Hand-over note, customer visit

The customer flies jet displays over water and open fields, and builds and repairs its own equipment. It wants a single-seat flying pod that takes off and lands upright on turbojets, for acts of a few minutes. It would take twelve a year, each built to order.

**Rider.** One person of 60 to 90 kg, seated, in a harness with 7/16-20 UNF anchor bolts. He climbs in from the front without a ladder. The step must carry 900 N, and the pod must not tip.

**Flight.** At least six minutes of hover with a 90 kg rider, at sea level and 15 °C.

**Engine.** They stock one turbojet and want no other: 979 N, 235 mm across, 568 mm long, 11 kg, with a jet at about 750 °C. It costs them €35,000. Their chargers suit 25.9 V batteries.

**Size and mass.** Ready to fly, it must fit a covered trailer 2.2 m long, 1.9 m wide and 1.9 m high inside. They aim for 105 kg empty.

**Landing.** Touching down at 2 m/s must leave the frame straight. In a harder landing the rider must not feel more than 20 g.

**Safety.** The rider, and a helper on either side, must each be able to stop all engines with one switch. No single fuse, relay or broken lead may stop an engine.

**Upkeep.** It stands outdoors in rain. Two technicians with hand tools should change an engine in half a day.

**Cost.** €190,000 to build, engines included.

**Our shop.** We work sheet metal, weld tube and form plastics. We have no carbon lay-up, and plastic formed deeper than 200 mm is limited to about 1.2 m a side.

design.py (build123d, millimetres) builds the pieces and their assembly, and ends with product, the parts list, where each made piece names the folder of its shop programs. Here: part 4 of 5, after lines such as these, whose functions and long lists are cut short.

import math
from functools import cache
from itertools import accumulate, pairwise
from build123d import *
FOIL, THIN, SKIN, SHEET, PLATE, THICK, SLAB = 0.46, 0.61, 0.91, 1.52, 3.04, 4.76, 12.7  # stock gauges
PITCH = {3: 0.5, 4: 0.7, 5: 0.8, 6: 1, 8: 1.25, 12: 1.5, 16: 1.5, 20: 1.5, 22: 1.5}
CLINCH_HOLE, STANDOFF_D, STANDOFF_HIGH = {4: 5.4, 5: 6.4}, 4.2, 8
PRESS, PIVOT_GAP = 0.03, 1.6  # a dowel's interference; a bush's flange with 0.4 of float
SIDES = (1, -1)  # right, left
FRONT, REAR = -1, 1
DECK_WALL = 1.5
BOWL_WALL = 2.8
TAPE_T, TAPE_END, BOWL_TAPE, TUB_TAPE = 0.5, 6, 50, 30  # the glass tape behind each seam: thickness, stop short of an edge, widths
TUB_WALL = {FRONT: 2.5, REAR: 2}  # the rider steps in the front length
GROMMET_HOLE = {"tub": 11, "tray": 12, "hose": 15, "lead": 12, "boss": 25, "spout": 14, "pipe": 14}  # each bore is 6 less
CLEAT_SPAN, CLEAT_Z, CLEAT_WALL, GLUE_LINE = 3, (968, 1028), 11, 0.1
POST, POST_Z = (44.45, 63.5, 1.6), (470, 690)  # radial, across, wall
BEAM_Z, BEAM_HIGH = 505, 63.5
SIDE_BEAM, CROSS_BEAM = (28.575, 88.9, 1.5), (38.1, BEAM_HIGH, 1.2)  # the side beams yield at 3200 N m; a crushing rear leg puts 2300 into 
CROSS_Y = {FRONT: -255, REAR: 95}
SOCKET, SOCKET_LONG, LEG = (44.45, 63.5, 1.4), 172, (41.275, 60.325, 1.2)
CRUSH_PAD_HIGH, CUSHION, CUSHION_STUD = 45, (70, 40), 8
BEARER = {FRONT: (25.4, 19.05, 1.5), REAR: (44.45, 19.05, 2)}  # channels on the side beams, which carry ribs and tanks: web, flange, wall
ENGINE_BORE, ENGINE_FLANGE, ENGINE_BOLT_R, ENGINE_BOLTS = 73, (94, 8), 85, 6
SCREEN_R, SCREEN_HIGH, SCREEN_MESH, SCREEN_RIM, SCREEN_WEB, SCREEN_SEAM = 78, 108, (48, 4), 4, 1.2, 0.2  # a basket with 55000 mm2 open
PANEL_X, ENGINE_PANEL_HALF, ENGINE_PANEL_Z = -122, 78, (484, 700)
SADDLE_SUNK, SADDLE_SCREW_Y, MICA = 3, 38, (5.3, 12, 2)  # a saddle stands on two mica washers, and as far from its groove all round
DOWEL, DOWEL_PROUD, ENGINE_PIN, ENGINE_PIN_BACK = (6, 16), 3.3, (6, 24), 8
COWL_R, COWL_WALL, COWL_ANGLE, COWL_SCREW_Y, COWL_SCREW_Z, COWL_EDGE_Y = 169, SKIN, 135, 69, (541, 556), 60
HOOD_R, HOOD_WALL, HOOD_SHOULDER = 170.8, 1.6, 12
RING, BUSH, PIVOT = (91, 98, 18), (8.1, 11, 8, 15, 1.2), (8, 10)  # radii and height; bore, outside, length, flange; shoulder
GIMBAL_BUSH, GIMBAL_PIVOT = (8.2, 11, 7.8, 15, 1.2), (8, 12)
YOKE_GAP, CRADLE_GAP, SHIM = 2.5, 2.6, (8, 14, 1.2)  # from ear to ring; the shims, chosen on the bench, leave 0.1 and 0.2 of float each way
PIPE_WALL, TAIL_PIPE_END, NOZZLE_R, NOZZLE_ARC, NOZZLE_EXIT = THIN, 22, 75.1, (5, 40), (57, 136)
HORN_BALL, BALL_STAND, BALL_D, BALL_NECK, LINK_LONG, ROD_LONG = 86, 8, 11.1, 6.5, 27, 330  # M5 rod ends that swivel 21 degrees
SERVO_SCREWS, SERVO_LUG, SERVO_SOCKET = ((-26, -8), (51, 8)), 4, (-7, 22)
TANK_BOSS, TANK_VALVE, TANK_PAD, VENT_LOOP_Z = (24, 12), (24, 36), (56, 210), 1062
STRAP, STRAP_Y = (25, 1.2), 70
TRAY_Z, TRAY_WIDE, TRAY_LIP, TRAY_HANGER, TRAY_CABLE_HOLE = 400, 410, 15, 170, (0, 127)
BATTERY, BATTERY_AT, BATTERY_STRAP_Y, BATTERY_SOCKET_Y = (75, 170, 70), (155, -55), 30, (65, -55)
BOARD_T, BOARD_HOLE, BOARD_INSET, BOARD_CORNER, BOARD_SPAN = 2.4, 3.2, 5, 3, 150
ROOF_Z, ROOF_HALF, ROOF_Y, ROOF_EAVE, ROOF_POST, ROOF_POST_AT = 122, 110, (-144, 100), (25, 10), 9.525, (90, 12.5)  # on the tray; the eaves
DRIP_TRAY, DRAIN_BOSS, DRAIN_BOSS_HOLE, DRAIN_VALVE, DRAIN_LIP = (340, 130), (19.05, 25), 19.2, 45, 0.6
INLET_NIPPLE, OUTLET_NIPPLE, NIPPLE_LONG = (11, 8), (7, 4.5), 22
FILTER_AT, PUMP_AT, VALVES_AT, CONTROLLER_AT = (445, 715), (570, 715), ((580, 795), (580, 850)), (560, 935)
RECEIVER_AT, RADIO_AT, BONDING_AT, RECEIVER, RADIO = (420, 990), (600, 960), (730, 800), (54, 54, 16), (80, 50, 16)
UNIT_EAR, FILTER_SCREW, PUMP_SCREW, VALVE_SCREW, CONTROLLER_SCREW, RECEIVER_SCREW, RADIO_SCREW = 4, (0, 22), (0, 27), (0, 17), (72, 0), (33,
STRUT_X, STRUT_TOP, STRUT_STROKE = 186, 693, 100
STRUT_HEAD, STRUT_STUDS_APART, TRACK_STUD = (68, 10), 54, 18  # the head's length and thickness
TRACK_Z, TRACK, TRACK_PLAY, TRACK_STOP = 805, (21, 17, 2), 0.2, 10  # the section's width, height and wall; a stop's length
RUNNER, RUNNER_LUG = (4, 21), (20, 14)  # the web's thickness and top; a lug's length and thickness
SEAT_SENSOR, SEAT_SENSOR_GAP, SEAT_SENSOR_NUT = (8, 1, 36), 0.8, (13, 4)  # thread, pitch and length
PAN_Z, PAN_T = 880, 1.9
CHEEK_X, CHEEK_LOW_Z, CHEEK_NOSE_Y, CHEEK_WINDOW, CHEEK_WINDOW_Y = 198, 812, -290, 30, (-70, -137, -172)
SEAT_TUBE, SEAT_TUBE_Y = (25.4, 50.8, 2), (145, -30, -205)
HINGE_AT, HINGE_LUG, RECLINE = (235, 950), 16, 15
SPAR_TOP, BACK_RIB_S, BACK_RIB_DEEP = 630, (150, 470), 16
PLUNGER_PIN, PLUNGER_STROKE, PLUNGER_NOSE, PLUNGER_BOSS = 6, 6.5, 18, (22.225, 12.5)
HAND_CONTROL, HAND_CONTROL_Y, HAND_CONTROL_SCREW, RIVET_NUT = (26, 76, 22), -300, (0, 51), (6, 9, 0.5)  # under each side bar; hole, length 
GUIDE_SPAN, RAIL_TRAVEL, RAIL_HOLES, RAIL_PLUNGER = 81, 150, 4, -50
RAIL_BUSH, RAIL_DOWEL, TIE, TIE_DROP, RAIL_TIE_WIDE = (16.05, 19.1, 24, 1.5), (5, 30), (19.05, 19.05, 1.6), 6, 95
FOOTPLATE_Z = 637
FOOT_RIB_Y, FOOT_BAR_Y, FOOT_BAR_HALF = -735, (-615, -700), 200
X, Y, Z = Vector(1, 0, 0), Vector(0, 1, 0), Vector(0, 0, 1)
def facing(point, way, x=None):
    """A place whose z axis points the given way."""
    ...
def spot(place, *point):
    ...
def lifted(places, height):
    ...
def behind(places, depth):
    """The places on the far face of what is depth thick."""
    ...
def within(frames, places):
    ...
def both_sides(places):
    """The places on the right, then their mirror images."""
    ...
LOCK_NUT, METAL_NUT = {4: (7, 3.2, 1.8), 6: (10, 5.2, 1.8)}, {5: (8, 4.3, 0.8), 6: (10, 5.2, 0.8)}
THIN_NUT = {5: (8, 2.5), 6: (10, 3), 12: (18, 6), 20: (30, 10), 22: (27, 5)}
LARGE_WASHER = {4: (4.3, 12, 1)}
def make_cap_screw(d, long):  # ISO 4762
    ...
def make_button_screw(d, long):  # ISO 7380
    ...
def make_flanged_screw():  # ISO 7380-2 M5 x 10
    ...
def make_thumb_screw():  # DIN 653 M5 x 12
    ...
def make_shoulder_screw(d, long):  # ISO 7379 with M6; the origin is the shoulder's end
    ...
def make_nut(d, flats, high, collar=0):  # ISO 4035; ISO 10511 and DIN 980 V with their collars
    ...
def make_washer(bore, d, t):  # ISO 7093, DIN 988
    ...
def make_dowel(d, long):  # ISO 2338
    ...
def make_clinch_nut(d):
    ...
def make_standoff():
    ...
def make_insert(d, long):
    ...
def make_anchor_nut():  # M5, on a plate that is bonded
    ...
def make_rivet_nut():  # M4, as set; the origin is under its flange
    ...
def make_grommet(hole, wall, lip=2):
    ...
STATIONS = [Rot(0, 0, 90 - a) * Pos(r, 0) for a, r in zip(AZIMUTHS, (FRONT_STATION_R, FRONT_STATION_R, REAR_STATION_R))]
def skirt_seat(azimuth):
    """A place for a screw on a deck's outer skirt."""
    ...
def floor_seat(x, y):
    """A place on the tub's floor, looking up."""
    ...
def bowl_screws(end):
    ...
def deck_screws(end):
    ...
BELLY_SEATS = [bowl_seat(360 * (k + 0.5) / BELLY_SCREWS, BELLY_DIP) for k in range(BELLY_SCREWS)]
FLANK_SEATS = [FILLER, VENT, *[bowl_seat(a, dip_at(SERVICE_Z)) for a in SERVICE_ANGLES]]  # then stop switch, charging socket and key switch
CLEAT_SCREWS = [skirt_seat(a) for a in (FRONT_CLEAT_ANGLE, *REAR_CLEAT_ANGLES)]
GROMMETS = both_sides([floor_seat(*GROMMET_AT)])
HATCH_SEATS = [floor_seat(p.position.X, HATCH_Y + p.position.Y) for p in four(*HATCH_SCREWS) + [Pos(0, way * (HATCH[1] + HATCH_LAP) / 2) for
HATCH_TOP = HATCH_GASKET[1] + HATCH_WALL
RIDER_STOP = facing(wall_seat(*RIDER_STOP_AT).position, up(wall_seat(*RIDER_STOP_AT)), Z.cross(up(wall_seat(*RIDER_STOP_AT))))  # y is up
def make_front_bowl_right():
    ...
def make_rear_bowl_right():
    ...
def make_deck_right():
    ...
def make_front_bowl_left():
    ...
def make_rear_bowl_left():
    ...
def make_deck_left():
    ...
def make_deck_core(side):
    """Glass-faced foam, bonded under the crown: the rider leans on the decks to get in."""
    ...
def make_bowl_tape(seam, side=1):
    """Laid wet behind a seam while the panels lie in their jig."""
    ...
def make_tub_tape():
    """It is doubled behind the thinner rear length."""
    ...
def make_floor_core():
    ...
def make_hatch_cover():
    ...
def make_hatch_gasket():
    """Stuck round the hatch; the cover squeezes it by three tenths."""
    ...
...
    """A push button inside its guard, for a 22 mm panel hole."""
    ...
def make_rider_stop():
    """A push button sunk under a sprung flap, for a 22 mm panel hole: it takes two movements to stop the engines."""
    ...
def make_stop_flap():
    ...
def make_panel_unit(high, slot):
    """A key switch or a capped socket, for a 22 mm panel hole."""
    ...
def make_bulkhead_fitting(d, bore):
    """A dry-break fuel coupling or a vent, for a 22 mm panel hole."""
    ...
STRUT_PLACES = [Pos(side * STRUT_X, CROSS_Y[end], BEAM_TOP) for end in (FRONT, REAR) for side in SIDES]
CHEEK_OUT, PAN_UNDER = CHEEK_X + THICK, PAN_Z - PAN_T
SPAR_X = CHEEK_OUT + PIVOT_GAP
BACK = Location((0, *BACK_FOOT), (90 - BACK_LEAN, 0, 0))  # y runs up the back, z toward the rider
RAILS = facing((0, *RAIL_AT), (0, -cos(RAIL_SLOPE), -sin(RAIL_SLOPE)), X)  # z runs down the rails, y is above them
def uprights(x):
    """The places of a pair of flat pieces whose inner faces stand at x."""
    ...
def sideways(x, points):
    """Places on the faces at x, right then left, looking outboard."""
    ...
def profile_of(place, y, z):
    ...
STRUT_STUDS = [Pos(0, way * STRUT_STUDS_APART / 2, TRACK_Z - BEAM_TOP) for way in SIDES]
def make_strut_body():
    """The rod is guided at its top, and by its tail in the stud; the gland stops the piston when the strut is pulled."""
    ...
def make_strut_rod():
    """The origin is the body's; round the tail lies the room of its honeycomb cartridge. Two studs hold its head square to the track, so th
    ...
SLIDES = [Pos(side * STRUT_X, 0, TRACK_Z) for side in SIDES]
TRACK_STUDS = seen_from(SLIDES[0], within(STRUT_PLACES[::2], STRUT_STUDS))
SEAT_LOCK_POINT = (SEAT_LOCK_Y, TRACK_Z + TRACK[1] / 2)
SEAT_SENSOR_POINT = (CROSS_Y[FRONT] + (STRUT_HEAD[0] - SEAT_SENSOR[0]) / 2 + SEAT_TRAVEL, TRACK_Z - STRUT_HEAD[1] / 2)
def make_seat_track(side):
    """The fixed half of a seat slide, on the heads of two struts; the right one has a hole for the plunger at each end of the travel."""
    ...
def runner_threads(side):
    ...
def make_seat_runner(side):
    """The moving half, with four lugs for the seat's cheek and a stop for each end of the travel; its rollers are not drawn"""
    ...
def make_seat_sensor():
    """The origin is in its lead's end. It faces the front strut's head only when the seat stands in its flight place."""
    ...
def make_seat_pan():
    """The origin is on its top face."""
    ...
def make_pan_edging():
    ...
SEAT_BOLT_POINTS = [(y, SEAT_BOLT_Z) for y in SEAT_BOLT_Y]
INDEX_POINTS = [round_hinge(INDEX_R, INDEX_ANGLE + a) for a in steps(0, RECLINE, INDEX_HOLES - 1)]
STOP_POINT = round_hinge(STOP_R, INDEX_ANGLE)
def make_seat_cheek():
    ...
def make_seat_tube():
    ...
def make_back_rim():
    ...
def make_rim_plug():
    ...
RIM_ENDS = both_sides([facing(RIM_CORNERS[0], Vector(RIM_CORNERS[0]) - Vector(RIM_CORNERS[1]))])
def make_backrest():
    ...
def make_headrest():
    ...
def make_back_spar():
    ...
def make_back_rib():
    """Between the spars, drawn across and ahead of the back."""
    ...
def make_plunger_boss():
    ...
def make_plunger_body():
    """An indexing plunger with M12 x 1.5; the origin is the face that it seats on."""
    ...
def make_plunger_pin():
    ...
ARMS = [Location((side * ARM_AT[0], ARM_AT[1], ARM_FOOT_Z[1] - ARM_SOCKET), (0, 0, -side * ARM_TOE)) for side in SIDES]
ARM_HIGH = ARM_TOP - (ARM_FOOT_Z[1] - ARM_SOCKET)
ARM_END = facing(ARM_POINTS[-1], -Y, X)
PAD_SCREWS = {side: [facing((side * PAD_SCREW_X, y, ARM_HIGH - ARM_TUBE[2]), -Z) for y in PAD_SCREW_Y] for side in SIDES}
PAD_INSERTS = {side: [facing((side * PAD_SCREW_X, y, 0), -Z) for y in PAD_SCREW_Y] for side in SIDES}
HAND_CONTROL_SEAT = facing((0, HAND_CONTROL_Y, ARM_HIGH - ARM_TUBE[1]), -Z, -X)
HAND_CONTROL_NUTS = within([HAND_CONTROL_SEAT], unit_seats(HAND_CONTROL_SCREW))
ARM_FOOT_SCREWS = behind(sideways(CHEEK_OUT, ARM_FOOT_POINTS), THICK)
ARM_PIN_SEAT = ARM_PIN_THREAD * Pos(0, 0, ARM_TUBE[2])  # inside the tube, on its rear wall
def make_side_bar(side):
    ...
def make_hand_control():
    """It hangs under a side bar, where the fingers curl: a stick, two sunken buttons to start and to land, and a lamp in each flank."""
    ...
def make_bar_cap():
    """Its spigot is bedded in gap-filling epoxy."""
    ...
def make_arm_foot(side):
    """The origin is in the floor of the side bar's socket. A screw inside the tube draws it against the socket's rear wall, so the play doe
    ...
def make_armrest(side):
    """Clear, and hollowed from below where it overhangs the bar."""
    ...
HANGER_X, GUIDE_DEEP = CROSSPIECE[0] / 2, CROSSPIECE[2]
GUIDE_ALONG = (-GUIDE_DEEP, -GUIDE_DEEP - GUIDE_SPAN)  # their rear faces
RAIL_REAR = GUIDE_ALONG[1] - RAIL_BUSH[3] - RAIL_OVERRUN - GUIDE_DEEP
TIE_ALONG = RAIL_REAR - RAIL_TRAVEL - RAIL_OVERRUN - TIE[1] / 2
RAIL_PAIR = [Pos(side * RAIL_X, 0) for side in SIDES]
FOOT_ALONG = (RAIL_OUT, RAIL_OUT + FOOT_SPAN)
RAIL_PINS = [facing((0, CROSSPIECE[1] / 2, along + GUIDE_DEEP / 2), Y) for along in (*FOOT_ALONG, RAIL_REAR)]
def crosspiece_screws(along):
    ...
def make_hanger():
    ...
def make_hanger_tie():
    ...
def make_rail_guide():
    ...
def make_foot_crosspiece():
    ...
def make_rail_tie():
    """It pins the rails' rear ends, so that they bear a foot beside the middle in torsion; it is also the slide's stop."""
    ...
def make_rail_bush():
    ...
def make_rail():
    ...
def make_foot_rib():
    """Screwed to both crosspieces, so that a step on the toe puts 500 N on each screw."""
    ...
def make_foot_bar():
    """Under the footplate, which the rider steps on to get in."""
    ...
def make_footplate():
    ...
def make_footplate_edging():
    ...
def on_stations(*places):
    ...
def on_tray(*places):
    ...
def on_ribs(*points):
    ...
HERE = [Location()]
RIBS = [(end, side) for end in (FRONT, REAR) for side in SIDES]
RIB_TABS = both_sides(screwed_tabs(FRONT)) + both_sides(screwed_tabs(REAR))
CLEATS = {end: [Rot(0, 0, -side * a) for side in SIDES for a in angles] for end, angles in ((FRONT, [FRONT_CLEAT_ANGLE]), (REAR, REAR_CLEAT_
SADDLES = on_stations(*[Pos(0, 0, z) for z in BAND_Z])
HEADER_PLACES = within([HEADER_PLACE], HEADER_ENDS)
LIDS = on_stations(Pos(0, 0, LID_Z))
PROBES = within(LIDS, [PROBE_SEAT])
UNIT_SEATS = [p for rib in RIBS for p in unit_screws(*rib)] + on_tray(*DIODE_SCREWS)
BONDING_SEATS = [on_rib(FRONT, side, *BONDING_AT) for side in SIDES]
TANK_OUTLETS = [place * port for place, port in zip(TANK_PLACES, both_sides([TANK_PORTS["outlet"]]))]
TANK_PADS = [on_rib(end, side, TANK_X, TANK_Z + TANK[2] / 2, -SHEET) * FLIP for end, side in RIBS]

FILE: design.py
FITTINGS = both_sides(FLANK_SEATS)
FILLERS, VENTS, GROUND_STOPS, CHARGERS, KEYS = zip(FITTINGS, FITTINGS[len(FLANK_SEATS):])
HINGES = sideways(CHEEK_OUT, [HINGE_AT])
BACK_PLUNGERS = sideways(SPAR_X + THICK + PLUNGER_BOSS[1], INDEX_POINTS[:1])
BACK_STOPS = sideways(SPAR_X + THICK, [STOP_POINT])
RAIL_PLUNGERS = sideways(HANGER_X + THICK, [profile_of(RAILS, 0, RAIL_PLUNGER)])[:1]
SEAT_PLUNGERS = sideways(CHEEK_OUT + PLUNGER_BOSS[1], [SEAT_LOCK_POINT])[:1]
GUIDES = [RAILS * Pos(0, 0, along) for along in GUIDE_ALONG]
RAIL_TIE_PLACE = RAILS * Pos(0, 0, RAIL_REAR + GUIDE_DEEP) * Rot(0, 180, 0)
PLACES = {
    "Post": on_stations(POST_PLACE),
    "Post cap": on_stations(Pos(POST_X, 0, POST_Z[1])),
    "Post foot": on_stations(Pos(POST_X, 0, SOCKET_TOP)),
    "Post doubler": on_stations(DOUBLER_PLACE),
    "Leg socket": on_stations(Pos(POST_X, 0, SOCKET_TOP)),
    "Side beam": SIDE_BEAM_PLACES,
    "Leg": on_stations(Pos(POST_X, 0, LEG_LOW)),
    "Skid arm": within(STATIONS[2:], SKID_ARMS),
    "Foot": FEET,
    "Foot screw": within(FEET, lifted(FOOT_SCREWS, PLATE)),
    "Leg sleeve": on_stations(LEG_PIN * Pos(0, 0, (LEG[0] - SOCKET[0]) / 2)),
    "Leg bolt": on_stations(LEG_PIN),
    "Leg nut": behind(on_stations(LEG_PIN), SOCKET[0]),
    "Strut sleeve": STRUT_PLACES,
    "Strut nut": behind(STRUT_PLACES, BEAM_HIGH),
    "Beam sleeve": beam_bolts(FRONT) + beam_bolts(REAR),
    "Beam bolt": lifted(beam_bolts(FRONT), SHEET),
    "Rear beam bolt": lifted(beam_bolts(REAR), 2 * SHEET),
    "Beam nut": [p for end in (FRONT, REAR) for p in behind(beam_bolts(end)[:2], CROSS_BEAM[0] + SHEET) + behind(beam_bolts(end)[2:], CROSS_BEAM[0])],
    "Rib nut": behind(RIB_TABS, SHEET),
    "Bowl screw": both_sides(bowl_screws(FRONT)) + both_sides(bowl_screws(REAR)),
    "Deck screw": both_sides(deck_screws(FRONT) + deck_screws(REAR) + CLEAT_SCREWS),

    "Cleat insert": lifted(within(CLEATS[FRONT] + CLEATS[REAR], [skirt_seat(0)]), -DECK_WALL - GLUE_LINE),
    "Anchor nut": behind(BELLY_SEATS, BOWL_WALL + GLUE_LINE) + behind(HATCH_SEATS, TUB_WALL[FRONT] + GLUE_LINE),
    "Hatch screw": lifted(HATCH_SEATS, HATCH_TOP),
    "Tub grommet": GROMMETS,
    "Strut collar": [Pos(floor_seat(p.position.X, p.position.Y).position) for p in STRUT_PLACES],
    "Belly screw": lifted(BELLY_SEATS, THIN),
    "Cradle nut": within(CRADLE_PLACES, CRADLE_NUTS),
    "Cradle screw": [p for side in SIDES for end in (FRONT, REAR) for p in lifted(cradle_screws(end, side), BEARER[end][2])],
    "Tank bearer": [bearer_place(FRONT, side) for side in SIDES],
    "Bearer screw": [p for end, side in RIBS for p in lifted(bearer_screws(end, side), BEARER[end][2])],
    "Bearer nut": [p for rib in RIBS for p in behind(bearer_screws(*rib), SHEET)],
    "Tank strap": within(TANK_PLACES, [Pos(0, way * STRAP_Y) for way in SIDES]),
    "Tank pad": TANK_PADS[:2],
    "Tank chock": TANK_PADS[2:],
    "Tank valve": lifted(TANK_OUTLETS, TANK_BOSS[1]),
    "Inlet nipple": within(HEADER_PLACES, [INLET_SEAT]),
    "Outlet nipple": [p for end, side in zip(HEADER_PLACES, SIDES) for p in within([end], OUTLET_SEATS[side])],
    "Fuel filter": on_ribs(FILTER_AT),
    "Fuel pump": on_ribs(PUMP_AT),
    "Fuel valve": on_ribs(*VALVES_AT),
    "Engine controller": on_ribs(CONTROLLER_AT),
    "Satellite receiver": [on_rib(REAR, side, *RECEIVER_AT) * Rot(0, 0, 90 + 90 * side) for side in SIDES],  # antennas up
    "Ideal diode": on_tray(*DIODE_PLACES),
    "Unit screw": lifted(UNIT_SEATS, UNIT_EAR),
    "Unit nut": behind(UNIT_SEATS, SHEET),
    "Bonding screw": BONDING_SEATS,
    "Bonding nut": behind(BONDING_SEATS, SHEET),
    "Battery": on_tray(*BATTERY_PLACES),
    "Flight computer": on_tray(*COMPUTER_PLACES),
    "Standoff": on_tray(*lifted(BOARD_POSTS, -STANDOFF_HIGH)),
    "Board screw": on_tray(*lifted(BOARD_POSTS, BOARD_T)),
    "Tray screw": on_tray(*RANGEFINDER_SCREWS),
    "Roof post": on_tray(*ROOF_POSTS),
    "Roof screw": on_tray(*behind(ROOF_POSTS, SHEET), *lifted(ROOF_POSTS, ROOF_Z + THIN)),
    "Header screw": within([DRIP_TRAY_PLACE], HEADER_SCREWS),
    "Header nut": within([DRIP_TRAY_PLACE], behind(HEADER_SCREWS, SHEET + PLATE)),
    "Battery strap": on_tray(*[at * Pos(0, way * BATTERY_STRAP_Y) * Rot(0, 0, 90 - 90 * side) for at, side in zip(BATTERY_PLACES, SIDES) for way in SIDES]),
    "Fuel coupling": FILLERS,
    "Tank vent": VENTS,
    "Stop switch": GROUND_STOPS,
    "Charging socket": CHARGERS,
    "Key switch": KEYS,
    "Fitting nut": behind(FITTINGS, BOWL_WALL + 0.15) + behind([RIDER_STOP], DECK_WALL + 0.02),
    "Turbojet": on_stations(ENGINE_PLACE),
    "Intake screen": lifted(LIDS, THIN),
    "Screen top": lifted(LIDS, THIN + SCREEN_HIGH),
    "Screen screw": within(LIDS, LID_HOLES),
    "Engine panel": on_stations(ENGINE_PANEL_PLACE),
    "Panel dowel": on_stations(*lifted(PANEL_DOWELS, DOWEL_PROUD - DOWEL[1])),
    "Panel bolt": on_stations(*lifted(PANEL_BOLTS, POST[2])),
    "Saddle": SADDLES,
    "Engine dowel": within(SADDLES[1::2], behind([ENGINE_DOWEL], -ENGINE_PIN_BACK)),
    "Saddle screw": on_stations(*SADDLE_SCREWS),
    "Mica washer": on_stations(*behind(SADDLE_SCREWS, SLAB - PANEL_GROOVE[1])),
    "Panel mat": on_stations(facing((PANEL_X, 0, 0), X, Y)),
    "Band": within(SADDLES, BAND_PAIR),
    "Band screw": within(SADDLES, BAND_SCREWS),
    "Band lug": within(SADDLES, BAND_LUGS),
    "Band bolt": within(SADDLES, BAND_LUGS[:1]),
    "Band nut": within(SADDLES, BAND_LUGS[1:]),
    "Liner": STATIONS,
    "Cowl screw": on_stations(*lifted(COWL_SCREWS, FOIL + COWL_WALL)),
    "Cowl nut": behind(on_stations(*HOOD_SCREWS) + within(STATIONS[2:], HOUSING_SCREWS), COWL_WALL + 0.05),
    "Hood screw": on_stations(*lifted(HOOD_SCREWS, HOOD_R - COWL_R)),
    "Hood gasket": lifted(LIDS, THIN),
    "Housing tab": within(STATIONS[2:], HOUSING_TABS),
    "Housing screw": within(STATIONS[2:], lifted(HOUSING_SCREWS, 0.05 + SHEET)),
    "Fire lid": LIDS,
    "Hose grommet": within(LIDS, HOSE_SEATS),
    "Lead grommet": within(LIDS, LEAD_SEATS),
    "Fire detector": PROBES,
    "Detector nut": behind(PROBES, THIN),
    "Tail pipe": on_stations(Pos(0, 0, TAIL_PIPE_Z)),
    "Yoke": on_stations(Pos(0, 0, YOKE_Z)),
    "Flange screw": on_stations(*within([Pos(0, 0, YOKE_Z)], FLANGE_SCREWS)),
    "Gimbal ring": on_stations(GIMBAL),
    "Gimbal bush": on_stations(*within([GIMBAL], BUSH_SEATS)),
    "Outer pivot": on_stations(*within([GIMBAL], OUTER_PIVOTS)),
    "Inner pivot": on_stations(*within([GIMBAL], INNER_PIVOTS)),
    "Outer shim": on_stations(*within([GIMBAL], OUTER_PIVOTS)),
    "Inner shim": on_stations(*within([GIMBAL], INNER_PIVOTS)),
    "Outer pivot nut": on_stations(*within([GIMBAL], behind(OUTER_PIVOTS, PLATE))),
    "Inner pivot nut": on_stations(*within([GIMBAL], behind(INNER_PIVOTS, PLATE))),
    "Nozzle cradle": on_stations(Pos(0, 0, CRADLE_Z)),
    "Nozzle": on_stations(Pos(0, 0, NOZZLE_EXIT[1])),
    "Servo": on_stations(*SERVO_PLACES),
    "Servo screw": on_stations(*within(SERVO_PLACES, lifted(SERVO_FIXINGS, SERVO_LUG))),
    "Servo lever": on_stations(*LEVER_PLACES),
    "Lever washer": on_stations(*lifted(LEVER_PLACES, THICK)),
    "Lever screw": on_stations(*lifted(LEVER_PLACES, THICK + LARGE_WASHER[4][2])),
    "Push rod": on_stations(*RODS),
    "Rod end": on_stations(*ROD_ENDS),
    "Rod end ball": on_stations(*BALLS),
    "Rod nut": on_stations(*lifted(ROD_ENDS, LINK_LONG)),
    "Link bolt": on_stations(*LINK_BOLTS),
    "Horn bolt": on_stations(*HORN_BOLTS),
    "Link nut": on_stations(*LINK_NUTS),
    "Seat cheek": uprights(CHEEK_X),
    "Seat tube": [Pos(0, y, PAN_UNDER - SEAT_TUBE[1] / 2) for y in SEAT_TUBE_Y],
    "Seat bolt": sideways(CHEEK_OUT, SEAT_BOLT_POINTS),
    "Track nut": behind(within(STRUT_PLACES, STRUT_STUDS), STRUT_HEAD[1]),
    "Seat plunger": SEAT_PLUNGERS,
    "Seat sensor": sideways(STRUT_X + TRACK[0] / 2 + SEAT_SENSOR_GAP + SEAT_SENSOR[2], [SEAT_SENSOR_POINT])[1:],
    "Sensor nut": sideways(CHEEK_OUT, [SEAT_SENSOR_POINT])[1:],
    "Back spar": uprights(SPAR_X),
    "Back rib": [BACK * Plane.XZ.offset(-s).location for s in BACK_RIB_S],
    "Rim plug": within([BACK], RIM_ENDS),
    "Hinge bush": lifted(HINGES, PIVOT_GAP),
    "Hinge pin": HINGES,
    "Hinge nut": behind(HINGES, THICK),
    "Stop screw": behind(BACK_STOPS, THICK),
    "Stop nut": BACK_STOPS,
    "Plunger": BACK_PLUNGERS + RAIL_PLUNGERS,
    "Plunger boss": lifted(BACK_PLUNGERS + lifted(RAIL_PLUNGERS, -THICK) + SEAT_PLUNGERS, -PLUNGER_BOSS[1]),
    "Armrest insert": [p for arm, side in zip(lifted(ARMS, ARM_HIGH), SIDES) for p in within([arm], PAD_INSERTS[side])],
    "Bar cap": within(ARMS, [ARM_END]),
    "Armrest screw": [p for arm, side in zip(ARMS, SIDES) for p in within([arm], PAD_SCREWS[side])],
    "Rivet nut": within(ARMS, HAND_CONTROL_NUTS),
    "Hand control": within(ARMS, lifted([HAND_CONTROL_SEAT], RIVET_NUT[2])),
    "Control screw": within(ARMS, lifted(HAND_CONTROL_NUTS, RIVET_NUT[2] + UNIT_EAR)),
    "Bar screw": within(ARMS, [ARM_PIN_SEAT]),
    "Arm foot screw": ARM_FOOT_SCREWS,
    "Hanger": uprights(HANGER_X),
    "Rail bush": within(GUIDES, RAIL_PAIR),
    "Guide screw": sideways(HANGER_X + THICK, crosspiece_screws(GUIDE_ALONG)),
    "Rail": within([RAILS], RAIL_PAIR),
    "Foot crosspiece": [RAILS * Pos(0, 0, along) for along in FOOT_ALONG],
    "Rail pin": [RAILS * rail * pin for pin in behind(RAIL_PINS, 1) for rail in RAIL_PAIR],
    "Foot bar": [Pos(0, y, FOOTPLATE_Z - PLATE - TIE[1] / 2) for y in FOOT_BAR_Y],
    "Foot rib": uprights(HANGER_X),
    "Footplate screw": sideways(HANGER_X + THICK, crosspiece_screws(FOOT_ALONG)),
}

if __name__ == "__main__":
    assembly = Compound(children=[
        *[place * make_post() for place in PLACES["Post"]],  # Post
        *[place * make_post_cap() for place in PLACES["Post cap"]],  # Post cap
        *[place * make_post_foot() for place in PLACES["Post foot"]],  # Post foot
        *[place * make_post_doubler() for place in PLACES["Post doubler"]],  # Post doubler
        *[place * make_leg_socket() for place in PLACES["Leg socket"]],  # Leg socket
        *[place * make_side_beam() for place in PLACES["Side beam"]],  # Side beam
        Pos(0, CROSS_Y[FRONT], BEAM_MID) * make_cross_beam(FRONT),  # Front cross beam-1
        Pos(0, CROSS_Y[REAR], BEAM_MID) * make_cross_beam(REAR),  # Rear cross beam-1
        *[place * make_beam_sleeve() for place in PLACES["Beam sleeve"]],  # Beam sleeve
        *[place * make_strut_sleeve() for place in PLACES["Strut sleeve"]],  # Strut sleeve
        *[place * make_bearer(FRONT) for place in PLACES["Tank bearer"]],  # Tank bearer
        bearer_place(REAR) * make_bearer(REAR),  # Tank spar-1
        *[place * make_button_screw(5, 10) for place in PLACES["Bearer screw"]],  # Bearer screw
        *[place * make_clinch_nut(5) for place in PLACES["Bearer nut"]],  # Bearer nut
        *[place * make_leg() for place in PLACES["Leg"]],  # Leg
        *[place * make_leg_sleeve() for place in PLACES["Leg sleeve"]],  # Leg sleeve
        *[place * make_skid_arm() for place in PLACES["Skid arm"]],  # Skid arm
        *[place * make_foot() for place in PLACES["Foot"]],  # Foot
        *[place * make_crush_pad() for place in FEET[:2]],  # Crush pad
        *[place * make_crush_pad() for place in FEET[2:]],  # Skid crush pad
        *[place * CUSHION_SEAT * make_cushion() for place in FEET[:2]],  # Cushion
        *[place * CUSHION_SEAT * make_cushion() for place in FEET[2:]],  # Skid cushion
        *[place * make_cap_screw(5, 10) for place in PLACES["Foot screw"]],  # Foot screw
        *[place * make_cap_screw(6, 55) for place in PLACES["Leg bolt"]],  # Leg bolt
        *[place * make_nut(6, *METAL_NUT[6]) for place in PLACES["Leg nut"]],  # Leg nut
        Location() * make_rib(FRONT, 1),  # Front rib right-1
        Location() * make_rib(FRONT, -1),  # Front rib left-1
        Location() * make_rib(REAR, 1),  # Rear rib right-1
        Location() * make_rib(REAR, -1),  # Rear rib left-1
        *[place * make_clinch_nut(5) for place in PLACES["Rib nut"]],  # Rib nut
        *[place * make_cap_screw(6, 50) for place in PLACES["Beam bolt"]],  # Beam bolt
        *[place * make_cap_screw(6, 55) for place in PLACES["Rear beam bolt"]],  # Rear beam bolt
        *[place * make_nut(6, *LOCK_NUT[6]) for place in PLACES["Beam nut"]],  # Beam nut
        Location() * make_front_bowl_right(),  # Front bowl right-1
        Location() * make_front_bowl_left(),  # Front bowl left-1
        Location() * make_rear_bowl_right(),  # Rear bowl right-1
        Location() * make_rear_bowl_left(),  # Rear bowl left-1
        Location() * make_bowl_tape("side"),  # Side tape right-1
        Location() * make_bowl_tape("side", -1),  # Side tape left-1
        Location() * make_bowl_tape("front"),  # Front tape-1
        Location() * make_bowl_tape("rear"),  # Rear tape-1
        Location() * make_bowl_tape("rim"),  # Rim tape-1
        *[place * make_flanged_screw() for place in PLACES["Bowl screw"]],  # Bowl screw
        Location() * make_front_tub(),  # Front tub-1
        Location() * make_rear_tub(),  # Rear tub-1
        Location() * make_rear_panel(),  # Rear panel-1
        Location() * make_tub_tape(),  # Tub tape-1
        Location() * make_floor_core(),  # Floor core-1
        Location() * make_hatch_cover(),  # Hatch cover-1
        Location() * make_hatch_gasket(),  # Hatch gasket-1
        *[place * make_thumb_screw() for place in PLACES["Hatch screw"]],  # Hatch screw
        *[place * make_grommet(GROMMET_HOLE["tub"], TUB_WALL[FRONT]) for place in PLACES["Tub grommet"]],  # Tub grommet
        *[place * make_strut_collar() for place in PLACES["Strut collar"]],  # Strut collar
        Location() * make_deck_right(),  # Deck right-1
        Location() * make_deck_left(),  # Deck left-1
        Location() * make_deck_core(1),  # Deck core right-1
        Location() * make_deck_core(-1),  # Deck core left-1
        *[place * make_cleat(FRONT) for place in CLEATS[FRONT]],  # Front cleat
        *[place * make_cleat(REAR) for place in CLEATS[REAR]],  # Rear cleat
        *[place * make_insert(5, 8) for place in PLACES["Cleat insert"]],  # Cleat insert
        *[place * make_flanged_screw() for place in PLACES["Deck screw"]],  # Deck screw
        BELLY_PLACE * make_belly_pan(),  # Belly pan-1
        BELLY_PLACE * make_belly_blanket(),  # Belly blanket-1
        BELLY_PLACE * make_belly_window(),  # Belly window-1
        *[BELLY_PLACE * place * make_grommet(GROMMET_HOLE["spout"], THIN) for place in (BELLY_DRAIN_PLACE, DRAIN_MOUTH)],  # Spout grommet
        DRAIN_PLACE * make_drain_pipe(),  # Drain pipe-1
        DRAIN_PLACE * Plane.XZ.offset(-SKIN / 2).location * make_pipe_stay(),  # Pipe stay-1
        *[place * make_anchor_nut() for place in PLACES["Anchor nut"]],  # Anchor nut
        *[place * make_flanged_screw() for place in PLACES["Belly screw"]],  # Belly screw
        *[place * make_cowl(FRONT) for place in STATIONS[:2]],  # Front cowl
        STATIONS[2] * make_cowl(REAR),  # Rear cowl-1
        *[place * make_button_screw(4, 10) for place in PLACES["Cowl screw"]],  # Cowl screw
        *[place * make_clinch_nut(4) for place in PLACES["Cowl nut"]],  # Cowl nut
        *[place * make_hood() for place in STATIONS[:2]],  # Front hood
        STATIONS[2] * make_hood(),  # Rear hood-1
        *[place * make_button_screw(4, 8) for place in PLACES["Hood screw"]],  # Hood screw
        *[place * make_hood_gasket() for place in PLACES["Hood gasket"]],  # Hood gasket
        *[place * make_bay_seal(FRONT) for place in STATIONS[:2]],  # Front bay seal
        STATIONS[2] * make_bay_seal(REAR),  # Rear bay seal-1
        STATIONS[2] * HOUSING_PLACE * make_rear_housing(),  # Rear housing-1
        *[place * make_housing_tab() for place in PLACES["Housing tab"]],  # Housing tab
        *[place * make_button_screw(4, 8) for place in PLACES["Housing screw"]],  # Housing screw
        *[place * make_turbojet_case() for place in PLACES["Turbojet"]],  # Turbojet case
        *[place * make_turbojet_rotor() for place in PLACES["Turbojet"]],  # Turbojet rotor
        *[place * make_intake_screen() for place in PLACES["Intake screen"]],  # Intake screen
        *[place * make_screen_top() for place in PLACES["Screen top"]],  # Screen top
        *[place * make_button_screw(3, 8) for place in PLACES["Screen screw"]],  # Screen screw
        *[place * make_engine_panel() for place in PLACES["Engine panel"]],  # Engine panel
        *[place * make_dowel(*DOWEL) for place in PLACES["Panel dowel"]],  # Panel dowel
        *[place * make_cap_screw(8, 12) for place in PLACES["Panel bolt"]],  # Panel bolt
        *[place * make_saddle() for place in PLACES["Saddle"]],  # Saddle
        *[place * make_dowel(*ENGINE_PIN) for place in PLACES["Engine dowel"]],  # Engine dowel
        *[place * make_cap_screw(5, 18) for place in PLACES["Saddle screw"]],  # Saddle screw
        *[place * make_washer(*MICA) for place in PLACES["Mica washer"]],  # Mica washer
        *[place * make_panel_mat() for place in PLACES["Panel mat"]],  # Panel mat
        *[place * make_band() for place in PLACES["Band"]],  # Band
        *[place * make_cap_screw(5, 10) for place in PLACES["Band screw"]],  # Band screw
        *[place * make_band_lug() for place in PLACES["Band lug"]],  # Band lug
        *[place * make_cap_screw(6, 35) for place in PLACES["Band bolt"]],  # Band bolt
        *[place * make_nut(6, *METAL_NUT[6]) for place in PLACES["Band nut"]],  # Band nut
        *[place * make_liner() for place in PLACES["Liner"]],  # Liner
        *[place * make_fire_lid() for place in PLACES["Fire lid"]],  # Fire lid
        *[place * make_grommet(GROMMET_HOLE["hose"], THIN) for place in PLACES["Hose grommet"]],  # Hose grommet
        *[place * make_grommet(GROMMET_HOLE["lead"], THIN) for place in PLACES["Lead grommet"]],  # Lead grommet
        *[place * make_fire_detector() for place in PLACES["Fire detector"]],  # Fire detector
        *[place * make_nut(12, *THIN_NUT[12]) for place in PLACES["Detector nut"]],  # Detector nut
        *[place * make_tail_pipe() for place in PLACES["Tail pipe"]],  # Tail pipe

        *[place * make_yoke() for place in PLACES["Yoke"]],  # Yoke
        *[place * make_cap_screw(5, 12) for place in PLACES["Flange screw"]],  # Flange screw
        *[place * make_gimbal_ring() for place in PLACES["Gimbal ring"]],  # Gimbal ring
        *[place * make_pivot_bush(GIMBAL_BUSH) for place in PLACES["Gimbal bush"]],  # Gimbal bush
        *[place * make_shoulder_screw(*GIMBAL_PIVOT) for place in PLACES["Outer pivot"]],  # Outer pivot
        *[place * make_shoulder_screw(*GIMBAL_PIVOT) for place in PLACES["Inner pivot"]],  # Inner pivot
        *[place * make_washer(*SHIM) for place in PLACES["Outer shim"]],  # Outer shim
        *[place * make_washer(*SHIM) for place in PLACES["Inner shim"]],  # Inner shim
        *[place * make_nut(6, *METAL_NUT[6]) for place in PLACES["Outer pivot nut"]],  # Outer pivot nut
        *[place * make_nut(6, *METAL_NUT[6]) for place in PLACES["Inner pivot nut"]],  # Inner pivot nut
        *[place * make_nozzle_seal() for place in PLACES["Gimbal ring"]],  # Nozzle seal
        *[place * make_nozzle_cradle() for place in PLACES["Nozzle cradle"]],  # Nozzle cradle
        *[place * make_nozzle() for place in PLACES["Nozzle"]],  # Nozzle
        *[place * make_servo_case() for place in PLACES["Servo"]],  # Servo case
        *[place * make_servo_output() for place in PLACES["Servo lever"]],  # Servo output
        *[place * make_cap_screw(5, 12) for place in PLACES["Servo screw"]],  # Servo screw
        *[place * make_servo_lever() for place in PLACES["Servo lever"]],  # Servo lever
        *[place * make_washer(*LARGE_WASHER[4]) for place in PLACES["Lever washer"]],  # Lever washer
        *[place * make_button_screw(4, 10) for place in PLACES["Lever screw"]],  # Lever screw
        *[place * make_push_rod() for place in PLACES["Push rod"]],  # Push rod
        *[place * make_rod_end() for place in PLACES["Rod end"]],  # Rod end
        *[place * make_rod_end_ball() for place in PLACES["Rod end ball"]],  # Rod end ball
        *[place * make_nut(5, *THIN_NUT[5]) for place in PLACES["Rod nut"]],  # Rod nut
        *[place * make_cap_screw(5, 30) for place in PLACES["Link bolt"]],  # Link bolt
        *[place * make_cap_screw(5, 25) for place in PLACES["Horn bolt"]],  # Horn bolt
        *[place * make_nut(5, *METAL_NUT[5]) for place in PLACES["Link nut"]],  # Link nut
        *[place * make_tank_cradle() for place in CRADLE_PLACES],  # Tank cradle
        *[place * make_clinch_nut(5) for place in PLACES["Cradle nut"]],  # Cradle nut
        *[place * make_button_screw(5, 10) for place in PLACES["Cradle screw"]],  # Cradle screw
        TANK_PLACES[0] * make_tank(1),  # Tank right-1
        TANK_PLACES[1] * make_tank(-1),  # Tank left-1
        *[place * make_tank_strap() for place in PLACES["Tank strap"]],  # Tank strap
        *[place * make_tank_pad(FRONT) for place in PLACES["Tank pad"]],  # Tank pad
        *[place * make_tank_pad(REAR) for place in PLACES["Tank chock"]],  # Tank chock
        *[place * make_tank_valve() for place in PLACES["Tank valve"]],  # Tank valve
        *[place * make_bulkhead_fitting(*INLET_NIPPLE) for place in PLACES["Fuel coupling"]],  # Fuel coupling
        *[place * make_bulkhead_fitting(*OUTLET_NIPPLE) for place in PLACES["Tank vent"]],  # Tank vent
        *[place * make_stop_switch() for place in PLACES["Stop switch"]],  # Stop switch
        RIDER_STOP * make_rider_stop(),  # Rider stop-1
        RIDER_STOP * make_stop_flap(),  # Stop flap-1
        *[place * make_panel_unit(9, slot=False) for place in PLACES["Charging socket"]],  # Charging socket
        *[place * make_panel_unit(5, slot=True) for place in PLACES["Key switch"]],  # Key switch
        *[place * make_nut(22, *THIN_NUT[22]) for place in PLACES["Fitting nut"]],  # Fitting nut
        DRIP_TRAY_PLACE * make_drip_tray(),  # Drip tray-1
        DRIP_TRAY_PLACE * make_grommet(GROMMET_HOLE["boss"], SHEET),  # Boss grommet-1
        Pos(0, 0, TRAY_Z) * DRAIN_MOUTH * make_grommet(GROMMET_HOLE["pipe"], SHEET, DRAIN_LIP),  # Pipe grommet-1
        HEADER_PLACE * make_header_shell(),  # Header shell-1
        HEADER_PLACES[0] * make_header_end(1),  # Header end-1
        HEADER_PLACES[1] * make_header_end(-1),  # Header end left-1
        *[place * make_nipple(*INLET_NIPPLE) for place in PLACES["Inlet nipple"]],  # Inlet nipple
        *[place * make_nipple(*OUTLET_NIPPLE) for place in PLACES["Outlet nipple"]],  # Outlet nipple
        HEADER_PLACE * DRAIN_BOSS_PLACE * make_drain_boss(),  # Drain boss-1
        HEADER_PLACE * DRAIN_BOSS_PLACE * make_drain_valve(),  # Drain valve-1
        *[place * make_fuel_filter() for place in PLACES["Fuel filter"]],  # Fuel filter
        *[place * make_fuel_pump() for place in PLACES["Fuel pump"]],  # Fuel pump
        *[place * make_fuel_valve() for place in PLACES["Fuel valve"]],  # Fuel valve
        *[place * make_engine_controller() for place in PLACES["Engine controller"]],  # Engine controller
        *[place * make_satellite_receiver() for place in PLACES["Satellite receiver"]],  # Satellite receiver
        on_rib(REAR, -1, *RADIO_AT) * make_radio(),  # Radio-1
        *[place * make_ideal_diode() for place in PLACES["Ideal diode"]],  # Ideal diode
        *[place * make_button_screw(4, 8) for place in PLACES["Unit screw"]],  # Unit screw
        *[place * make_clinch_nut(4) for place in PLACES["Unit nut"]],  # Unit nut
        *[place * make_button_screw(4, 8) for place in PLACES["Bonding screw"]],  # Bonding screw
        *[place * make_clinch_nut(4) for place in PLACES["Bonding nut"]],  # Bonding nut
        TRAY_PLACE * make_avionics_tray(),  # Avionics tray-1
        TRAY_PLACE * Pos(*TRAY_CABLE_HOLE) * make_grommet(GROMMET_HOLE["tray"], SHEET),  # Tray grommet-1
        *[place * make_battery() for place in PLACES["Battery"]],  # Battery
        TRAY_PLACE * POWER_BOARD_PLACE * make_power_board(),  # Power board-1
        *[place * make_flight_computer() for place in PLACES["Flight computer"]],  # Flight computer
        TRAY_PLACE * RANGEFINDER_PLACE * make_rangefinder(),  # Rangefinder-1
        *[place * make_standoff() for place in PLACES["Standoff"]],  # Standoff
        *[place * make_button_screw(3, 8) for place in PLACES["Board screw"]],  # Board screw
        *[place * make_button_screw(4, 8) for place in PLACES["Tray screw"]],  # Tray screw
        TRAY_PLACE * Pos(0, 0, ROOF_Z) * make_board_roof(),  # Board roof-1
        *[place * make_roof_post() for place in PLACES["Roof post"]],  # Roof post
        *[place * make_button_screw(4, 8) for place in PLACES["Roof screw"]],  # Roof screw
        *[place * make_button_screw(4, 12) for place in PLACES["Header screw"]],  # Header screw
        *[place * make_nut(4, *LOCK_NUT[4]) for place in PLACES["Header nut"]],  # Header nut
        *[place * make_battery_strap() for place in PLACES["Battery strap"]],  # Battery strap
        *[place * make_strut_body() for place in STRUT_PLACES[:2]],  # Front strut body
        *[place * make_strut_rod() for place in STRUT_PLACES[:2]],  # Front strut rod
        *[place * make_strut_body() for place in STRUT_PLACES[2:]],  # Strut body
        *[place * make_strut_rod() for place in STRUT_PLACES[2:]],  # Strut rod
        *[place * make_nut(20, *THIN_NUT[20]) for place in PLACES["Strut nut"]],  # Strut nut
        SLIDES[0] * make_seat_track(1),  # Seat track right-1
        SLIDES[1] * make_seat_track(-1),  # Seat track left-1
        *[place * make_nut(6, *LOCK_NUT[6]) for place in PLACES["Track nut"]],  # Track nut
        SLIDES[0] * make_seat_runner(1),  # Seat runner right-1
        SLIDES[1] * make_seat_runner(-1),  # Seat runner left-1
        *[place * make_cap_screw(8, 20) for place in PLACES["Seat bolt"]],  # Seat bolt
        *[place * make_plunger_body() for place in PLACES["Seat plunger"]],  # Seat plunger
        *[place * make_plunger_pin() for place in PLACES["Seat plunger"]],  # Seat plunger pin
        *[place * make_seat_sensor() for place in PLACES["Seat sensor"]],  # Seat sensor
        *[place * make_nut(SEAT_SENSOR[0], *SEAT_SENSOR_NUT) for place in PLACES["Sensor nut"]],  # Sensor nut
        *[place * make_seat_cheek() for place in PLACES["Seat cheek"]],  # Seat cheek
        *[place * make_seat_tube() for place in PLACES["Seat tube"]],  # Seat tube
        Pos(0, 0, PAN_Z) * make_seat_pan(),  # Seat pan-1
        Pos(0, 0, PAN_Z) * make_pan_edging(),  # Pan edging-1
        BACK * make_backrest(),  # Backrest-1
        BACK * make_back_rim(),  # Back rim-1
        *[place * make_rim_plug() for place in PLACES["Rim plug"]],  # Rim plug
        *[place * make_back_spar() for place in PLACES["Back spar"]],  # Back spar
        *[place * make_back_rib() for place in PLACES["Back rib"]],  # Back rib
        BACK * make_headrest(),  # Headrest-1
        *[place * make_pivot_bush() for place in PLACES["Hinge bush"]],  # Hinge bush
        *[place * make_shoulder_screw(*PIVOT) for place in PLACES["Hinge pin"]],  # Hinge pin
        *[place * make_nut(6, *THIN_NUT[6]) for place in PLACES["Hinge nut"]],  # Hinge nut
        *[place * make_shoulder_screw(*PIVOT) for place in PLACES["Stop screw"]],  # Stop screw
        *[place * make_nut(6, *THIN_NUT[6]) for place in PLACES["Stop nut"]],  # Stop nut
        *[place * make_plunger_boss() for place in PLACES["Plunger boss"]],  # Plunger boss
        *[place * make_plunger_body() for place in PLACES["Plunger"]],  # Plunger
        *[place * make_plunger_pin() for place in PLACES["Plunger"]],  # Plunger pin
        ARMS[0] * make_arm_foot(1),  # Arm foot right-1
        ARMS[1] * make_arm_foot(-1),  # Arm foot left-1
        *[place * make_cap_screw(6, 16) for place in PLACES["Arm foot screw"]],  # Arm foot screw
        ARMS[0] * make_side_bar(1),  # Side bar-1
        ARMS[1] * make_side_bar(-1),  # Side bar left-1
        *[place * make_cap_screw(5, 10) for place in PLACES["Bar screw"]],  # Bar screw
        *[place * make_bar_cap() for place in PLACES["Bar cap"]],  # Bar cap
        ARMS[0] * Pos(0, 0, ARM_HIGH) * make_armrest(1),  # Armrest right-1
        ARMS[1] * Pos(0, 0, ARM_HIGH) * make_armrest(-1),  # Armrest left-1
        *[place * make_insert(5, 8) for place in PLACES["Armrest insert"]],  # Armrest insert
        *[place * make_cap_screw(5, 10) for place in PLACES["Armrest screw"]],  # Armrest screw
        *[place * make_rivet_nut() for place in PLACES["Rivet nut"]],  # Rivet nut
        *[place * make_hand_control() for place in PLACES["Hand control"]],  # Hand control
        *[place * make_button_screw(4, 12) for place in PLACES["Control screw"]],  # Control screw
        *[place * make_hanger() for place in PLACES["Hanger"]],  # Hanger
        RAILS * Pos(0, -TIE_DROP, TIE_ALONG) * make_hanger_tie(),  # Hanger tie-1
        *[place * make_rail_guide() for place in GUIDES],  # Rail guide
        *[place * make_rail_bush() for place in PLACES["Rail bush"]],  # Rail bush
        *[place * make_button_screw(5, 12) for place in PLACES["Guide screw"]],  # Guide screw
        *[place * make_rail() for place in PLACES["Rail"]],  # Rail
        RAIL_TIE_PLACE * make_rail_tie(),  # Rail tie-1
        *[place * make_foot_crosspiece() for place in PLACES["Foot crosspiece"]],  # Foot crosspiece
        *[place * make_dowel(*RAIL_DOWEL) for place in PLACES["Rail pin"]],  # Rail pin
        *[place * make_foot_rib() for place in PLACES["Foot rib"]],  # Foot rib
        *[place * make_foot_bar() for place in PLACES["Foot bar"]],  # Foot bar
        Pos(0, 0, FOOTPLATE_Z) * make_footplate(),  # Footplate-1
        Pos(0, 0, FOOTPLATE_Z) * make_footplate_edging(),  # Footplate edging-1
        *[place * make_button_screw(5, 12) for place in PLACES["Footplate screw"]],  # Footplate screw
    ])

    # ============================================================ the product
    def copies(name, *numbers):
        """The names of all copies of a piece, or of those with the given numbers."""
        return [f"{name}-{n}" for n in numbers or range(1, len(PLACES[name]) + 1)]

    def share(name, k, parts=3, count=None):
        """The numbers of the copies that belong to station, side or group k."""
        each = (count or len(PLACES[name])) // parts
        return range(k * each + 1, (k + 1) * each + 1)

    def of_station(name, k):
        return copies(name, *share(name, k))

    def xyz(v):
        return [round(c, 4) + 0 for c in Vector(v)]

    def made(name, material, finish, **words):
        return {name: {"folder": name.lower().replace(" ", "_"), "material": material, "finish": finish, **words}}

    def all_made(material, finish, *names):
        return {name: made(name, material, finish)[name] for name in names}

    def standard(size, *names):
        return {name: {"bought": size} for name in names}

    def unit(name, sold_as, material, finish, grams, *threads, **words):
        return {name: {"bought": sold_as, "material": material, "finish": finish, "grams": grams, "threads": sum(threads, []), **words}}

    def thread(places, d, long, male=False, pitch=None):
        return [{"male": male, "d": d, "pitch": pitch or PITCH[d], "from": xyz(p.position), "to": xyz(spot(p, 0, 0, -long))} for p in places]

    def stainless(size, *names):
        return {name: {"bought": size, "material": "stainless steel 316", "finish": STEEL} for name in names}

    def metal_nuts(d, *names):
        high = sum(METAL_NUT[d][1:])
        return {name: unit(name, f"all-metal lock nut DIN 980 V M{d}", STAINLESS, STEEL, d - 3.5, thread([Pos(0, 0, high)], d, high))[name] for name in names}

    WHITE, DARK, BLACK, BARE, STEEL = "white paint", "#3c3c42 paint", "black plastic", "aluminium", "stainless steel"
    AL, AL_SHEET, STAINLESS = "aluminium 6061-T6", "aluminium 5052-H32", "stainless steel 304"
    TURBOJET = "turbojet engine 235 x 568, 979 N at 61500 rpm, with starter motor, igniter, speed pickup and exhaust thermocouple"
    ACTUATOR = "brushless servo actuator 24 V, steel gears 300:1, 3 N m rated, 6 N m peak, absolute encoder, CAN"
    STRUT = "energy-absorbing seat strut with honeycomb cartridge and guided tail, {} kN, 100 stroke, rebound stop for 5 kN"  # 12 kN in all, shared as the rider's weight is in flight
    SLIDE = "aluminium roller seat slide with end stops, {} hand, 150 travel, 8 kN"
    RIDER_SWITCH = "latching stop switch 22 mm, sunk under a sprung flap, 30 V 3 A, two poles, normally closed"
    ROD_END = "high-misalignment rod end M5 female, 21 degrees each way"
    PLUNGER = "indexing plunger M12x1.5 with rest position, hardened 6 mm pin, sprung"
    SEAT_PLUNGER = "indexing plunger M12x1.5 without rest position, hardened 6 mm pin, sprung"
    TAPES = [("Side tape right", BOWL_TAPE, 35), ("Side tape left", BOWL_TAPE, 35), ("Front tape", BOWL_TAPE, 6), ("Rear tape", BOWL_TAPE, 9), ("Rim tape", BOWL_TAPE, 4),
             ("Tub tape", TUB_TAPE, 42)]  # width and grams
    CORES = {"Deck core right": 580, "Deck core left": 580, "Floor core": 115}  # grams
    pieces = {
        **all_made("PPSU", "white plastic", "Front bowl right", "Front bowl left", "Rear bowl right", "Rear bowl left"),
        **all_made("ASA", "white plastic", "Deck right", "Deck left", "Front tub", "Rear tub", "Hatch cover"),
        **made("Rear panel", "ASA", "#c4c4d0 plastic"),
        **all_made("PA12", "white plastic", "Front cleat", "Rear cleat"),
        **{f"{end} {part}": {"folder": folder, "material": material, "finish": finish} for end, finish in (("Front", "#ececf0 paint"), ("Rear", "black paint"))
           for part, folder, material in (("cowl", f"{end.lower()}_cowl", AL_SHEET), ("hood", "hood", "PA12"))},
        **made("Bar cap", "PA12", DARK),
        **all_made(AL_SHEET, "black paint", "Rear housing", "Housing tab"),
        **all_made("alloy steel 42CrMo4", "grey paint", "Post", "Post cap", "Post foot", "Leg socket", "Side beam", "Front cross beam", "Rear cross beam", "Beam sleeve",
                   "Strut sleeve", "Post doubler", "Tank bearer"),
        **all_made("alloy steel 42CrMo4", "zinc steel", "Leg", "Leg sleeve", "Skid arm", "Foot"),
        **all_made(AL, BARE, "Engine panel", "Saddle", "Servo lever", "Header shell", "Inlet nipple", "Outlet nipple", "Drain boss", "Tank spar", "Roof post"),
        **all_made(AL_SHEET, BARE, "Front rib right", "Front rib left", "Rear rib right", "Rear rib left", "Tank cradle", "Avionics tray", "Drip tray", "Header end",
                   "Header end left", "Board roof"),
        **all_made(STAINLESS, STEEL, "Band", "Band lug", "Tail pipe", "Yoke", "Gimbal ring", "Nozzle cradle", "Nozzle"),
        **made("Liner", "titanium grade 2", "titanium", flexible=True),
        **all_made("titanium grade 2", "titanium", "Fire lid", "Intake screen", "Screen top"),
        "Hinge bush": {"folder": "pivot_bush", "material": "phosphor bronze", "finish": "bronze"},
        **unit("Gimbal bush", "flanged carbon-graphite bush 8 x 11 x 9 for 550 C, dry", "carbon graphite", "blackened steel", 1),
        **all_made("FR4", "green plastic", "Power board", "Flight computer"),
        **all_made(AL_SHEET, WHITE, "Belly pan", "Drain pipe", "Pipe stay", "Seat pan", "Backrest", "Footplate"),
        **all_made(AL, WHITE, "Seat cheek", "Seat tube", "Hanger", "Hanger tie", "Back rim", "Back spar", "Back rib", "Plunger boss", "Foot rib", "Foot bar"),
        **all_made(AL, DARK, "Side bar", "Side bar left", "Arm foot right", "Arm foot left"),
        **all_made(AL, "#1c1c20 paint", "Rail guide", "Foot crosspiece", "Rail tie"),
        **made("Rail", "alloy steel 42CrMo4", "blackened steel"),
        **made("Rail bush", "phosphor bronze", "bronze"),
        **made("Headrest", "foam", "white plastic"),
        **all_made("PC", "clear", "Armrest right", "Armrest left"),
        **unit("Turbojet case", TURBOJET, STAINLESS, STEEL, 9000, thread(FLANGE_SCREWS, 5, ENGINE_FLANGE[1]), thread(SCREEN_SCREWS, 3, 8)),
        **unit("Turbojet rotor", TURBOJET, STAINLESS, STEEL, 2000),
        **unit("Servo case", ACTUATOR, AL, "black paint", 275),
        **unit("Servo output", ACTUATOR, STAINLESS, STEEL, 25, thread([Pos(0, 0, THICK - 0.3)], 4, 11.7)),
        **unit("Rod end", ROD_END, STAINLESS, STEEL, 13, thread([Pos(0, 0, LINK_LONG)], 5, 12)),
        **unit("Rod end ball", ROD_END, STAINLESS, STEEL, 5),
        **{name: words for (body, rod), kilonewtons in ((("Front strut body", "Front strut rod"), 3.8), (("Strut body", "Strut rod"), 2.2)) for name, words in {
            **unit(body, STRUT.format(kilonewtons), AL, BARE, 180, thread([Pos(0, 0, -BEAM_HIGH + 3)], 20, 16, True)),
            **unit(rod, STRUT.format(kilonewtons), AL, BARE, 175)}.items()},
        **{name: words for side, hand in zip(SIDES, ("right", "left")) for name, words in {
            **unit(f"Seat track {hand}", SLIDE.format(hand), "aluminium 7075-T6", BARE, 170, thread(TRACK_STUDS, 6, TRACK_STUD, True)),
            **unit(f"Seat runner {hand}", SLIDE.format(hand), "aluminium 7075-T6", BARE, 230, thread(runner_threads(side), 8, RUNNER_LUG[1]))}.items()},
        **unit("Seat plunger", SEAT_PLUNGER, STAINLESS, STEEL, 24, thread(HERE, 12, PLUNGER_NOSE, True)),
        **unit("Seat plunger pin", SEAT_PLUNGER, STAINLESS, BLACK, 15),
        **unit("Seat sensor", "inductive proximity switch M8x1, flush, range 3 mm, 24 V 10 mA, normally open, sealed", STAINLESS, STEEL, 10,
               thread(HERE, SEAT_SENSOR[0], SEAT_SENSOR[2], True, SEAT_SENSOR[1])),
        **unit("Sensor nut", "thin nut ISO 8675 M8x1", STAINLESS, STEEL, 3, thread([Pos(0, 0, SEAT_SENSOR_NUT[1])], SEAT_SENSOR[0], SEAT_SENSOR_NUT[1], pitch=SEAT_SENSOR[1])),
        **unit("Plunger", PLUNGER, STAINLESS, STEEL, 24, thread(HERE, 12, PLUNGER_NOSE, True)),
        **unit("Plunger pin", PLUNGER, STAINLESS, BLACK, 15),
        **unit("Nozzle seal", "slotted leaf seal ring 148 mm in Inconel 718, for exhaust ball joints", "nickel alloy Inconel 718", STEEL, 9, flexible=True),
        **{name: words for side, outlet in zip(("right", "left"), both_sides([TANK_PORTS["outlet"]])) for name, words in unit(
            f"Tank {side}", f"foam-filled fuel bladder 25 L for kerosene, {side} hand, with roll-over valve and level sender 5 V", "HDPE", BLACK, 1600,
            thread(lifted([outlet], TANK_BOSS[1]), 16, TANK_BOSS[1])).items()},
        **unit("Tank valve", "solenoid fuel shut-off valve M16x1.5, 8 mm bore, 24 V 6 W, normally closed", AL, BARE, 130, thread(HERE, 16, 10, True)),
        **unit("Tank pad", "self-adhesive closed-cell foam strip 56 x 12, fuel-proof", "foam", "black rubber", 12),
        **unit("Tank chock", "self-adhesive closed-cell foam block 56 x 142, fuel-proof", "foam", "black rubber", 50),
        **unit("Tank strap", "polyester webbing strap 25 mm with cam buckle", "fabric", "black fabric", 60, flexible=True),
        **unit("Battery strap", "polyester webbing strap 25 mm with cam buckle, short", "fabric", "black fabric", 30, flexible=True),
        **unit("Fuel coupling", "dry-break bulkhead fuel coupling M22x1.5 with cap", AL, BARE, 35, thread(HERE, 22, FITTING_THREAD, True)),
        **unit("Tank vent", "bulkhead tank vent M22x1.5 with flame gauze", AL, BARE, 25, thread(HERE, 22, FITTING_THREAD, True)),
        **unit("Stop switch", "guarded latching stop switch 22 mm, 30 V 3 A, two poles, normally closed", "PC", "#c0281e plastic", 40, thread(HERE, 22, FITTING_THREAD, True)),
        **unit("Rider stop", RIDER_SWITCH, "PC", "white plastic", 38, thread(HERE, 22, FITTING_THREAD, True)),
        **unit("Stop flap", RIDER_SWITCH, "PC", "white plastic", 3),
        **unit("Key switch", "key switch 22 mm, 30 V 3 A, on-off", AL, BARE, 45, thread(HERE, 22, FITTING_THREAD, True)),
        **unit("Charging socket", "capped charging socket 22 mm, 30 V 10 A", "PC", BLACK, 25, thread(HERE, 22, FITTING_THREAD, True)),
        **unit("Fitting nut", "panel nut M22x1.5", AL, BARE, 4, thread([Pos(0, 0, 5)], 22, 5)),
        **unit("Drain valve", "sprung fuel quick-drain valve M12x1.5 with spout", AL, BARE, 15, thread(HERE, 12, 10, True)),
        **unit("Fuel filter", "in-line kerosene filter 40 micron with foot", AL, BARE, 80),
        **unit("Fuel pump", "brushless gear fuel pump 24 V 60 W, 3 L/min at 7 bar", AL, "black paint", 350),
        **unit("Fuel valve", "solenoid fuel valve 24 V 4 W, normally closed", AL, "brass", 70),
        **unit("Engine controller", "turbojet control unit 24 V 6 W with two diode-joined supply inputs, current-limited starter, igniter, pump, valve and servo outputs, "
               "two isolated CAN ports", AL, "black paint", 260),
        **unit("Fire detector", "heat probe for engine bays M12x1.5, closes at 300 C, 28 V 1 A", STAINLESS, STEEL, 30, thread(HERE, 12, 12, True)),
        **unit("Satellite receiver", "GNSS receiver with compass and helical antenna, 24 V 1 W, CAN", "PC", BLACK, 50),
        **unit("Radio", "command and telemetry radio with whip antenna, 24 V 3 W, CAN", AL, "black paint", 90),
        **unit("Hand control", "sealed hand control with two-axis Hall stick, two sunken buttons, warning lamps, vibrator and a switch input, 24 V 2 W, CAN", "PC", DARK, 70),
        **unit("Ideal diode", "ideal-diode module 60 V 60 A, 1.5 milliohm, on its heat sink", AL, "black paint", 70),
        **unit("Rangefinder", "laser rangefinder 24 V 1 W, CAN", "PC", BLACK, 40, thread(RANGEFINDER_THREADS, 4, 8)),
        **unit("Battery", "lithium-ion battery 25.9 V 250 Wh 40 A with fuse, protection board, thermistor and remote on-off input", "PC", "#2a4a7a plastic", 1500),
        **{name: words for name, kilonewtons, grams in (("Crush pad", 8, 130), ("Skid crush pad", 4, 95)) for name, words in unit(
            name, f"stainless honeycomb crush cartridge 76 x 45, {kilonewtons} kN", STAINLESS, STEEL, grams, thread(FOOT_SCREWS, 5, 8), thread([CUSHION_SEAT], 8, CUSHION_STUD + 2)).items()},
        **{name: words for name, kilonewtons, grams in (("Cushion", 6, 220), ("Skid cushion", 3, 130)) for name, words in unit(
            name, f"knitted stainless wire buffer 70 x 40 with M8 stud, {kilonewtons} kN at 25 mm", STAINLESS, STEEL, grams, thread(HERE, 8, CUSHION_STUD, True)).items()},
        **{name: words for name, wide, grams in TAPES for name, words in unit(name, f"glass tape {wide} mm, laid in epoxy", "glass fibre", "#d8d8c0 plastic", grams).items()},
        **{name: words for name, grams in CORES.items() for name, words in unit(
            name, "scored structural foam 10 mm, 60 kg/m3, faced with glass cloth, cut from the sheet", "foam", "#d8d8c0 plastic", grams).items()},
        **unit("Belly blanket", "sealed foil-faced silica mat 6 mm, cut from the roll", "silica fibre", BARE, 420),
        **unit("Panel mat", "sealed foil-faced silica mat 3 mm, cut from the roll", "silica fibre", BARE, 16),
        **unit("Hood gasket", "silica felt strip 3 mm, cut from the roll", "silica fibre", "white plastic", 5),
        **{name: unit(name, "fireproof FKM-coated glass cloth 1.2 mm for firewall seals, cut from the roll", "rubber FKM", "#d8d8dc rubber", 70)[name]
           for name in ("Front bay seal", "Rear bay seal")},
        **unit("Mica washer", "rigid mica washer 5.3 x 12 x 2 for 500 C", "mica", "#b0a890 plastic", 0.4),
        **{name: unit(name, "shim washer DIN 988 8 x 14 x 1.2", STAINLESS, STEEL, 1)[name] for name in ("Outer shim", "Inner shim")},
        **unit("Hatch gasket", "self-adhesive closed-cell EPDM sponge 3 mm, soft, cut from the sheet", "foam", "black rubber", 12),
        **unit("Strut collar", "rubber sleeve 31.6 x 38 x 36", "rubber EPDM", "white plastic", 14),
        **unit("Belly window", "borosilicate sight glass 50 x 2", "glass", "clear", 9),
        **unit("Rivet nut", "rivet nut M4, small flange", STAINLESS, STEEL, 1, thread([Pos(0, 0, RIVET_NUT[2])], 4, sum(RIVET_NUT[1:]))),
        **unit("Hatch screw", "knurled screw DIN 653 M5x12", STAINLESS, STEEL, 11, thread(HERE, 5, 12, True)),
        **{name: unit(name, "flanged button screw ISO 7380-2 M5x10", STAINLESS, STEEL, 2.5, thread(HERE, 5, 10, True))[name] for name in ("Bowl screw", "Deck screw", "Belly screw")},
        **unit("Anchor nut", "bonded anchor nut M5", STAINLESS, STEEL, 4, thread([Pos(0, 0, 6)], 5, 6)),
        **unit("Tub grommet", f"rubber grommet {GROMMET_HOLE['tub']} x {TUB_WALL[FRONT]}", "rubber EPDM", "black rubber", 1),
        **unit("Tray grommet", f"rubber grommet {GROMMET_HOLE['tray']} x 1.5", "rubber EPDM", "black rubber", 1),
